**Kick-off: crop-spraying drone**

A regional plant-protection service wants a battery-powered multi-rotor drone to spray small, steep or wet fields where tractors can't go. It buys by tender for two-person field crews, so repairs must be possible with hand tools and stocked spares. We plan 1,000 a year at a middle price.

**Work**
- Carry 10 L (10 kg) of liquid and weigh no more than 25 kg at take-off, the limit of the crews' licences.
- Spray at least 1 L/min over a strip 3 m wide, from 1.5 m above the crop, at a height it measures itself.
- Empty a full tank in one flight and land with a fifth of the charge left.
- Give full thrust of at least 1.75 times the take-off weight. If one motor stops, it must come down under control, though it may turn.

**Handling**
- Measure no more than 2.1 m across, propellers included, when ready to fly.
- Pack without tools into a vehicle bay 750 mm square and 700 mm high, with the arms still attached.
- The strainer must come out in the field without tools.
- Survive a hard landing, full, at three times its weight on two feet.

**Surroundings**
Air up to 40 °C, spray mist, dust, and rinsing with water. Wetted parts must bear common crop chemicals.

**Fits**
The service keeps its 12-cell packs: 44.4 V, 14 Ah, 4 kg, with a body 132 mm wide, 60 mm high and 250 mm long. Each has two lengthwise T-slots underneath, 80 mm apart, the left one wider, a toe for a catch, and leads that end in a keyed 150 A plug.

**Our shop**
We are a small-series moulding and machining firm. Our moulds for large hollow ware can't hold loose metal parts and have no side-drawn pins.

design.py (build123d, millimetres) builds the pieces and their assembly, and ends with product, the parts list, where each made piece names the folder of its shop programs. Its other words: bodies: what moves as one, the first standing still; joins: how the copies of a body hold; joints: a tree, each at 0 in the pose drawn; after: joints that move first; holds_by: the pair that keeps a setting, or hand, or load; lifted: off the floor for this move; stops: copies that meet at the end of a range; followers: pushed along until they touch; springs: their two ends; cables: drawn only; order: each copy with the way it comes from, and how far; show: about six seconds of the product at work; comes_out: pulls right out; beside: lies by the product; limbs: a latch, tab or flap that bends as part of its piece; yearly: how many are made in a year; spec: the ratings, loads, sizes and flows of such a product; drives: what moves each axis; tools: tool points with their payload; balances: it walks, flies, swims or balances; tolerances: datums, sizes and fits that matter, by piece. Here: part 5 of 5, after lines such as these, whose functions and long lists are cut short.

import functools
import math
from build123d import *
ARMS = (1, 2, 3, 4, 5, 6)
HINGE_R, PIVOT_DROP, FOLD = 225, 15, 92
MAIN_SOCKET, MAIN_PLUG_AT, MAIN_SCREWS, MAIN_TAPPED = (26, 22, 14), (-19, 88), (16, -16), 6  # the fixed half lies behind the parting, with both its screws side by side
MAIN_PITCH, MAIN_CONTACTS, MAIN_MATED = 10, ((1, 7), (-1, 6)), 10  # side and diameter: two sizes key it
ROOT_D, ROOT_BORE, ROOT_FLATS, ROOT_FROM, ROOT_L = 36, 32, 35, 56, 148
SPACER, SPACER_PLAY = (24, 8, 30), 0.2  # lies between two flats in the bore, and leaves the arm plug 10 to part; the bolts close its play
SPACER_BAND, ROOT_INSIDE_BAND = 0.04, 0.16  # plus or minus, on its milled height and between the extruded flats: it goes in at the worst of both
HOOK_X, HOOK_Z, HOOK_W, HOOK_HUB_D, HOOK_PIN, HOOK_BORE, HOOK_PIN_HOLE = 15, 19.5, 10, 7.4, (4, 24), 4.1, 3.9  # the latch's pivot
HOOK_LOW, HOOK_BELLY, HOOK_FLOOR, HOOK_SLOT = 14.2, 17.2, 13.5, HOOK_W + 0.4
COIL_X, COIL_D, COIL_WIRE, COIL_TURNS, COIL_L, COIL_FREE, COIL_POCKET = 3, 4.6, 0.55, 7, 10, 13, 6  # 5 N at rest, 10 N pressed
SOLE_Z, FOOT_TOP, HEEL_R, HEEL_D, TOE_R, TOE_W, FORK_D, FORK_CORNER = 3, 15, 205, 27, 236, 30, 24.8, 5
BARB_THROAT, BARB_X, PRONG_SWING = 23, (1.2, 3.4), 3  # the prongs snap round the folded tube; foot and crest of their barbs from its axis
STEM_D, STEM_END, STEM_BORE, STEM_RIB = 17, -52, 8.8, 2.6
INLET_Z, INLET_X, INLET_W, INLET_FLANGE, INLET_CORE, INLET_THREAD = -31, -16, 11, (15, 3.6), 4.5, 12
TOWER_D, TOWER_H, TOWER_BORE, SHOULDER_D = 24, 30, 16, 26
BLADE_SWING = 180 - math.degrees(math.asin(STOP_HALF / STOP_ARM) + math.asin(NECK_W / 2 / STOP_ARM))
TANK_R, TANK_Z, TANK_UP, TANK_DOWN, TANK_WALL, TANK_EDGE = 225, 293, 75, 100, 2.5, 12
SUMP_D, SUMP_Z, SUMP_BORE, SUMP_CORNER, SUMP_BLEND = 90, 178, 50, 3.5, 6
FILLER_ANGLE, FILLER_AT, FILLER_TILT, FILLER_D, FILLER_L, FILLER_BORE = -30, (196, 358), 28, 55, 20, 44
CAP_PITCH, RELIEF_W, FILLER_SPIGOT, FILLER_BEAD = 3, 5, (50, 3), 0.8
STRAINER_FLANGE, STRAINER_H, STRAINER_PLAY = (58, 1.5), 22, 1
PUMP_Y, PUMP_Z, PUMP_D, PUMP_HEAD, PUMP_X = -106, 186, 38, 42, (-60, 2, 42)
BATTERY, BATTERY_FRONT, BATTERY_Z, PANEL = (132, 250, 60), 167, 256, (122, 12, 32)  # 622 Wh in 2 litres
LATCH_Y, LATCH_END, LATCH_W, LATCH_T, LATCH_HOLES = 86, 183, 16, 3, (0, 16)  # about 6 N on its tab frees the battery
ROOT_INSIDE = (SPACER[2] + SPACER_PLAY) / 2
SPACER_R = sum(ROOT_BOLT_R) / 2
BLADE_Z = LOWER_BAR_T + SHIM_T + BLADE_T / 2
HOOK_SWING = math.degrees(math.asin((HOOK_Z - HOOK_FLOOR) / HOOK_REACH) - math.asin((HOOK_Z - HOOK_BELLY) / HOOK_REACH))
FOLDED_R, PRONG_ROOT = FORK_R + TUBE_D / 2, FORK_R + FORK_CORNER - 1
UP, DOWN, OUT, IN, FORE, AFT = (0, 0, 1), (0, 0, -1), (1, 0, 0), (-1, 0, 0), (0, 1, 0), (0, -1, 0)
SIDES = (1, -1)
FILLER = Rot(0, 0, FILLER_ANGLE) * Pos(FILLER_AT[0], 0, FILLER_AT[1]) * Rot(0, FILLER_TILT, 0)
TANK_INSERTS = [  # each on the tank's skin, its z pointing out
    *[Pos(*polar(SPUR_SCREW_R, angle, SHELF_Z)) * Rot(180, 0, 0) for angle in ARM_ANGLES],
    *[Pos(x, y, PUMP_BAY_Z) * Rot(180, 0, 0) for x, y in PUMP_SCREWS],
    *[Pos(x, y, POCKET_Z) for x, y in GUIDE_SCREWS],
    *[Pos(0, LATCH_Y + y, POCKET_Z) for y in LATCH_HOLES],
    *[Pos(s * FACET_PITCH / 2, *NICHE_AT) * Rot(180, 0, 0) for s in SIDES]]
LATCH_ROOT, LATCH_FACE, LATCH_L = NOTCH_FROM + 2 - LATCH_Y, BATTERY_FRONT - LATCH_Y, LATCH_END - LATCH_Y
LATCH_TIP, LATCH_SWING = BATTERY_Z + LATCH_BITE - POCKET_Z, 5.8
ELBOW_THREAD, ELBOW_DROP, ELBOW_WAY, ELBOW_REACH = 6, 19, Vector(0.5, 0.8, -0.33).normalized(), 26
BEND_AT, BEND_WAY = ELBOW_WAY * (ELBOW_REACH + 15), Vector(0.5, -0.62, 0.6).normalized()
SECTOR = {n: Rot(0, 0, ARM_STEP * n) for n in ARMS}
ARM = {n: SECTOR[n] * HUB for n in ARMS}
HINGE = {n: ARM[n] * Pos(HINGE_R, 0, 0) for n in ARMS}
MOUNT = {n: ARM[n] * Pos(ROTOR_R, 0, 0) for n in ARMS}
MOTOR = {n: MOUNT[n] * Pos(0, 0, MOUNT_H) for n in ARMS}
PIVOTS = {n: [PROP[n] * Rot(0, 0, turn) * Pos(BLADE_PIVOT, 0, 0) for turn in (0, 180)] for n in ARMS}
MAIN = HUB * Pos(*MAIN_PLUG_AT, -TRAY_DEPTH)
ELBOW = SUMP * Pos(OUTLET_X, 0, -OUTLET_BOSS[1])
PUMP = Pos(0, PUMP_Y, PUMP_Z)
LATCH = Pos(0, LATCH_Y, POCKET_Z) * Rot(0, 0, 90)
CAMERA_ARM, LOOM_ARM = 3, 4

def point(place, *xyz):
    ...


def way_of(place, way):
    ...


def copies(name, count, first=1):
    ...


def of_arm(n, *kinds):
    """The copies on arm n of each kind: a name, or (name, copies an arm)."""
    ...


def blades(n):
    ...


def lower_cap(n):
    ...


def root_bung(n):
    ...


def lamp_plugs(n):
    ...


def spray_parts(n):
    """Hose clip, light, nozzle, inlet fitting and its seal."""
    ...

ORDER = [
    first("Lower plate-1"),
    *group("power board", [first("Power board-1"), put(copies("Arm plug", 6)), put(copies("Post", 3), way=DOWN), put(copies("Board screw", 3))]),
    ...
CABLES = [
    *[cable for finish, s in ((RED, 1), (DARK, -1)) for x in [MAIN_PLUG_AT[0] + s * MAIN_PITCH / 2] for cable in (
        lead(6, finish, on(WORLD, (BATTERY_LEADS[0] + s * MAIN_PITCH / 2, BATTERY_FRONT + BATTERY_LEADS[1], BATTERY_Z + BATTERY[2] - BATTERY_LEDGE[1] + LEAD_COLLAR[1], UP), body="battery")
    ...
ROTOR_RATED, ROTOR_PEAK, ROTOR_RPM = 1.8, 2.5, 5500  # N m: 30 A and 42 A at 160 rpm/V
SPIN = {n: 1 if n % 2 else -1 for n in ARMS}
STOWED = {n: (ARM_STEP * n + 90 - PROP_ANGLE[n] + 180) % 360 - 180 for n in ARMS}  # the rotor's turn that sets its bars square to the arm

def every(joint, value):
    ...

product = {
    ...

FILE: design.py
    "joins": [
        *[join for n in ARMS for join in (
            [f"Arm plug-{n}", "Power board-1", "solder"], [f"Motor plug-{n}", f"Speed controller-{n}", "solder"], [root_bung(n), f"Arm root-{n}", "press"],
            [f"Root sleeve-{n}", f"Arm root-{n}", "press"],  # stretched on, over sealant that fills the flutes
            [f"Leg insert-{n}", f"Leg clamp-{n}", "press"],  # knurled, and melted in
            [f"Hinge plug-{n}", f"Plug seat-{n}", "glue"],  # its inner half, with epoxy
            *[[copy, f"Hinge plug-{n}", "glue"] for copy in lamp_plugs(n)],  # their inner halves are taped together
            *[[copy, f"{host}-{n}", "press"] for kind, host in (("Clamp sleeve", "Hinge saddle"), ("Clamp nut", "Leg clamp"), ("Motor sleeve", "Motor mount")) for copy in of_arm(n, (kind, 4))],  # knurled
            *[[copy, f"Arm socket-{n}", "press"] for copy in of_arm(n, ("Pinch nut", 2), "Latch pin")],
            *[[*pair, "overmould"] for pair in zip(blades(n), of_arm(n, ("Blade bush", 2)))],
            [f"Catch pin-{n}", f"Hinge saddle-{n}", "press"], [f"Foot pad-{n}", f"Leg-{n}", "press"], [f"Motor grommet-{n}", f"Motor base-{n}", "press"],
            *[[copy, f"Arm tube-{n}", "clamp"] for copy in (f"Arm socket-{n}", f"Motor mount-{n}", lower_cap(n))],
            [f"Stator-{n}", f"Motor base-{n}", "glue"], [f"Magnet ring-{n}", f"Motor bell-{n}", "glue"], [f"Motor shaft-{n}", f"Motor bell-{n}", "press"],
            *[[copy, f"Arm socket-{n}", "press"] for copy in of_arm(n, ("Pivot bush", 2))], *[[copy, f"Motor base-{n}", "press"] for copy in of_arm(n, ("Bearing outer ring", 2))],
            *[[copy, f"Arm tube-{n}", how] for copy, how in zip(spray_parts(n), ("clamp", "glue"))])],
        *[[copy, "Deck-1", "glue"] for copy in ("Flight controller-1", "Power module-1", "Radio receiver-1")], ["Satellite receiver-1", "Antenna bridge-1", "glue"],  # foam tape that peels off
        *[[copy, "Hub tray-1", "glue"] for copy in (*copies("Dome gasket", 6), "Vent patch-1")],  # self-adhesive
        *[[copy, "Dome-1", "clamp"] for copy in copies("Clip nut", 3)],
        *[[copy, f"Leg-{LOOM_ARM}", "glue"] for copy in copies("Loom clip", 2)],  # self-adhesive
        *[[copy, "Deck-1", "press"] for copy in copies("Deck edging", 2)],
        *[[copy, f"{name}-1", "press"] for copy, name in zip(copies("Lead plug", 4), ("Camera", "Radar", "Flow meter", "Pump"))],  # the plug's latch and seal
        *[[copy, "Tank-1", "press"] for copy in copies("Tank insert", len(TANK_INSERTS))],  # knurled, and melted in
        ["Filler neck-1", "Tank-1", "weld"], ["Sump neck-1", "Tank-1", "weld"],  # spun against a flat of the tank until both melt, with no filler rod
        ["Lead grommet-1", "Hub tray-1", "press"], ["Loom grommet-1", "Hub tray-1", "press"], ["Jet grommet-1", "Tank-1", "press"], ["Agitator jet-1", "Jet grommet-1", "press"],
        ["Filler seal-1", "Filler cap-1", "press"], ["Breather-1", "Filler cap-1", "press"],
        ["Strainer-1", "Tank-1", "press"],  # a light push fit; flange and feet hold it along its axis
        ["Stem elbow-1", "Outlet elbow-1", "press"], ["Flow meter-1", "Pump-1", "press"], ["Agitator jet-1", "Flow meter-1", "press"],  # push-in ports with a collet and an O-ring
    ],
    "joints": [
        *[{"name": f"fold {n}", "type": "hinge", "on": "frame", "moves": f"arm {n}", "at": point(HINGE[n], 0, 0, -PIVOT_DROP), "axis": way_of(ARM[n], FORE), "range": [0, FOLD],
           "after": {f"latch {n}": HOOK_SWING}, "holds_by": of_arm(n, "Arm latch", "Catch pin"), "lifted": True} for n in ARMS],
        *[{"name": f"latch {n}", "type": "hinge", "on": f"arm {n}", "moves": f"latch {n}", "at": point(HINGE[n], HOOK_X, 0, HOOK_Z), "axis": way_of(ARM[n], AFT), "range": [0, HOOK_SWING]} for n in ARMS],
        *[{"name": f"rotor {n}", "type": "hinge", "on": f"arm {n}", "moves": f"rotor {n}", "at": point(MOTOR[n], 0, 0, TOWER_H / 2), "axis": UP} for n in ARMS],
        # The blades are held by the disc springs' friction at rest, and straight out by their own spin in flight
        *[{"name": f"blade {n}{letter}", "type": "hinge", "on": f"rotor {n}", "moves": f"blade {n}{letter}", "at": point(pivot, 0, 0, BLADE_Z), "axis": UP, "range": [-BLADE_SWING, BLADE_SWING],
           "holds_by": pair} for n in ARMS for letter, pivot, *pair in zip("ab", PIVOTS[n], of_arm(n, ("Blade spring", 2)), of_arm(n, ("Blade bush", 2)))],
        {"name": "pump", "type": "hinge", "on": "frame", "moves": "pump armature", "at": point(PUMP, sum(PUMP_X[:2]) / 2, 0, 0), "axis": OUT},
        # The main plug is pulled first, and leaves with the battery
        {"name": "main plug", "type": "slide", "on": "frame", "moves": "main plug", "at": point(MAIN, 0, 0, -MAIN_SOCKET[2] / 2), "axis": FORE, "range": [0, MAIN_MATED + 2], "comes_out": True,
         "holds_by": ["Main plug-1", "Main socket-1"]},
        {"name": "battery", "type": "slide", "on": "frame", "moves": "battery", "at": [0, 0, BATTERY_Z], "axis": FORE, "range": [0, 240], "comes_out": True,
         "after": {"main plug": MAIN_MATED + 2, "battery latch": LATCH_SWING - 0.3}, "holds_by": ["Battery latch-1", "Battery-1"]},
        {"name": "filler cap", "type": "screw", "on": "frame", "moves": "filler cap", "at": point(FILLER, 0, 0, FILLER_L), "axis": way_of(FILLER, UP), "pitch": CAP_PITCH, "range": [0, 2160], "comes_out": True},
    ],
    "limbs": [{"name": "battery latch", "of": "Battery latch-1", "box": [[LATCH_ROOT, -LATCH_W, -1], [LATCH_L + 1, LATCH_W, LATCH_TIP + 1]], "at": point(LATCH, LATCH_ROOT, 0, LATCH_T / 2),
               "axis": way_of(LATCH, FORE), "range": [0, LATCH_SWING]},
              *[{"name": f"prong {n}{letter}", "of": f"Leg-{n}", "box": [[PRONG_ROOT, min(ys), 0], [TOE_R + 1, max(ys), FOOT_TOP + 1]], "at": point(SECTOR[n], PRONG_ROOT, s * (FORK_D + TOE_W) / 4, FOOT_TOP / 2),
                 "axis": [0, 0, s], "range": [0, PRONG_SWING]} for n in ARMS for letter, s in zip("ab", SIDES) for ys in [(s * (BARB_THROAT / 2 - 1), s * (TOE_W / 2 + 1))]]],
    "followers": [{"joint": f"prong {n}{letter}", "between": of_arm(n, "Leg", "Arm tube"), "toward": -1} for n in ARMS for letter in "ab"],
    "stops": [
        *[{"joint": f"fold {n}", "at": at, "between": of_arm(n, *pair)} for n in ARMS for at, pair in ((0, ("Arm socket", "Hinge saddle")), (FOLD, ("Arm tube", "Leg")))],
        *[{"joint": f"latch {n}", "at": at, "between": of_arm(n, "Arm latch", "Arm socket")} for n in ARMS for at in (0, HOOK_SWING)],
        *[{"joint": f"blade {n}{letter}", "at": s * BLADE_SWING, "between": [copy, f"Lower bar-{n}"]} for n in ARMS for letter, copy in zip("ab", blades(n)) for s in SIDES],
        {"joint": "battery", "at": 0, "between": ["Battery-1", "Battery guide-1"]},
        {"joint": "main plug", "at": 0, "between": ["Main plug-1", "Main socket-1"]},
    ],
    "springs": [{"copy": f"Latch spring-{n}", "from": [f"arm {n}", point(HINGE[n], COIL_X, 0, HOOK_FLOOR)], "to": [f"latch {n}", point(HINGE[n], COIL_X, 0, HOOK_FLOOR + COIL_L)]} for n in ARMS],
    "drives": [
        *[{"joint": f"rotor {n}", "by": of_arm(n, "Stator", "Magnet ring"), "rated": ROTOR_RATED, "peak": ROTOR_PEAK, "speed": 6 * ROTOR_RPM, "brake": False} for n in ARMS],
        {"joint": "pump", "by": ["Pump-1", "Pump armature-1"], "rated": 0.06, "peak": 0.15, "speed": 6 * 3000, "brake": False},
    ],
    "tolerances": {
        "Arm root": {"datums": [[SPACER_R - ROOT_FROM, 0, -ROOT_INSIDE]], "features": [{"at": [SPACER_R - ROOT_FROM, 0, ROOT_INSIDE], "place": ROOT_INSIDE_BAND}]},
        "Root spacer": {"datums": [[0, 0, 0]], "features": [{"at": [0, 0, SPACER[2]], "place": SPACER_BAND}]},
    },
    "tools": [{"on": "Tank-1", "at": [0, 0, TANK_Z - 15], "payload_kg": 10}],
    "balances": True,
    "beside": copies("Blade holder", len(ARMS)),
    "cables": CABLES,
    "order": ORDER,
    "show": [
        {"move": {**every("rotor {}", lambda n: SPIN[n] * 1440), "pump": 1440}, "seconds": 2.4, "steady": True},
        {"move": every("rotor {}", lambda n: SPIN[n] * 1440 + STOWED[n]), "seconds": 0.6},
        {"move": {**every("blade {}a", 90), **every("blade {}b", -90), **every("latch {}", HOOK_SWING)}, "seconds": 0.8},
        {"move": every("fold {}", FOLD), "seconds": 1.2},
        {"move": every("fold {}", 0), "seconds": 1},
        {"move": {**every("blade {}a", 0), **every("blade {}b", 0), **every("latch {}", 0)}, "seconds": 0.6},
    ],
    "spec": {"grams": 13000, "volts": 44.4, "watts": 3100,
             "flows": [{"of": "water", "bar": 0.02, "in": [0, 0, SUMP_Z + STRAINER_H + 10], "out": point(ELBOW * Pos(0, 0, -ELBOW_DROP), *(BEND_AT + BEND_WAY * 16)), "bore": 1},
                       {"of": "water", "bar": 4.5, "in": point(MOUNT[6], INLET_X - 16, 0, INLET_Z), "out": point(MOUNT[6], 0, 0, STEM_END - 22), "bore": 1}],
             "loads": [{"on": "Tank-1", "newtons": 100, "way": DOWN}, {"on": "Motor mount-6", "newtons": 88, "way": UP, "at": point(MOTOR[6], 0, 0, 0)}]},
}
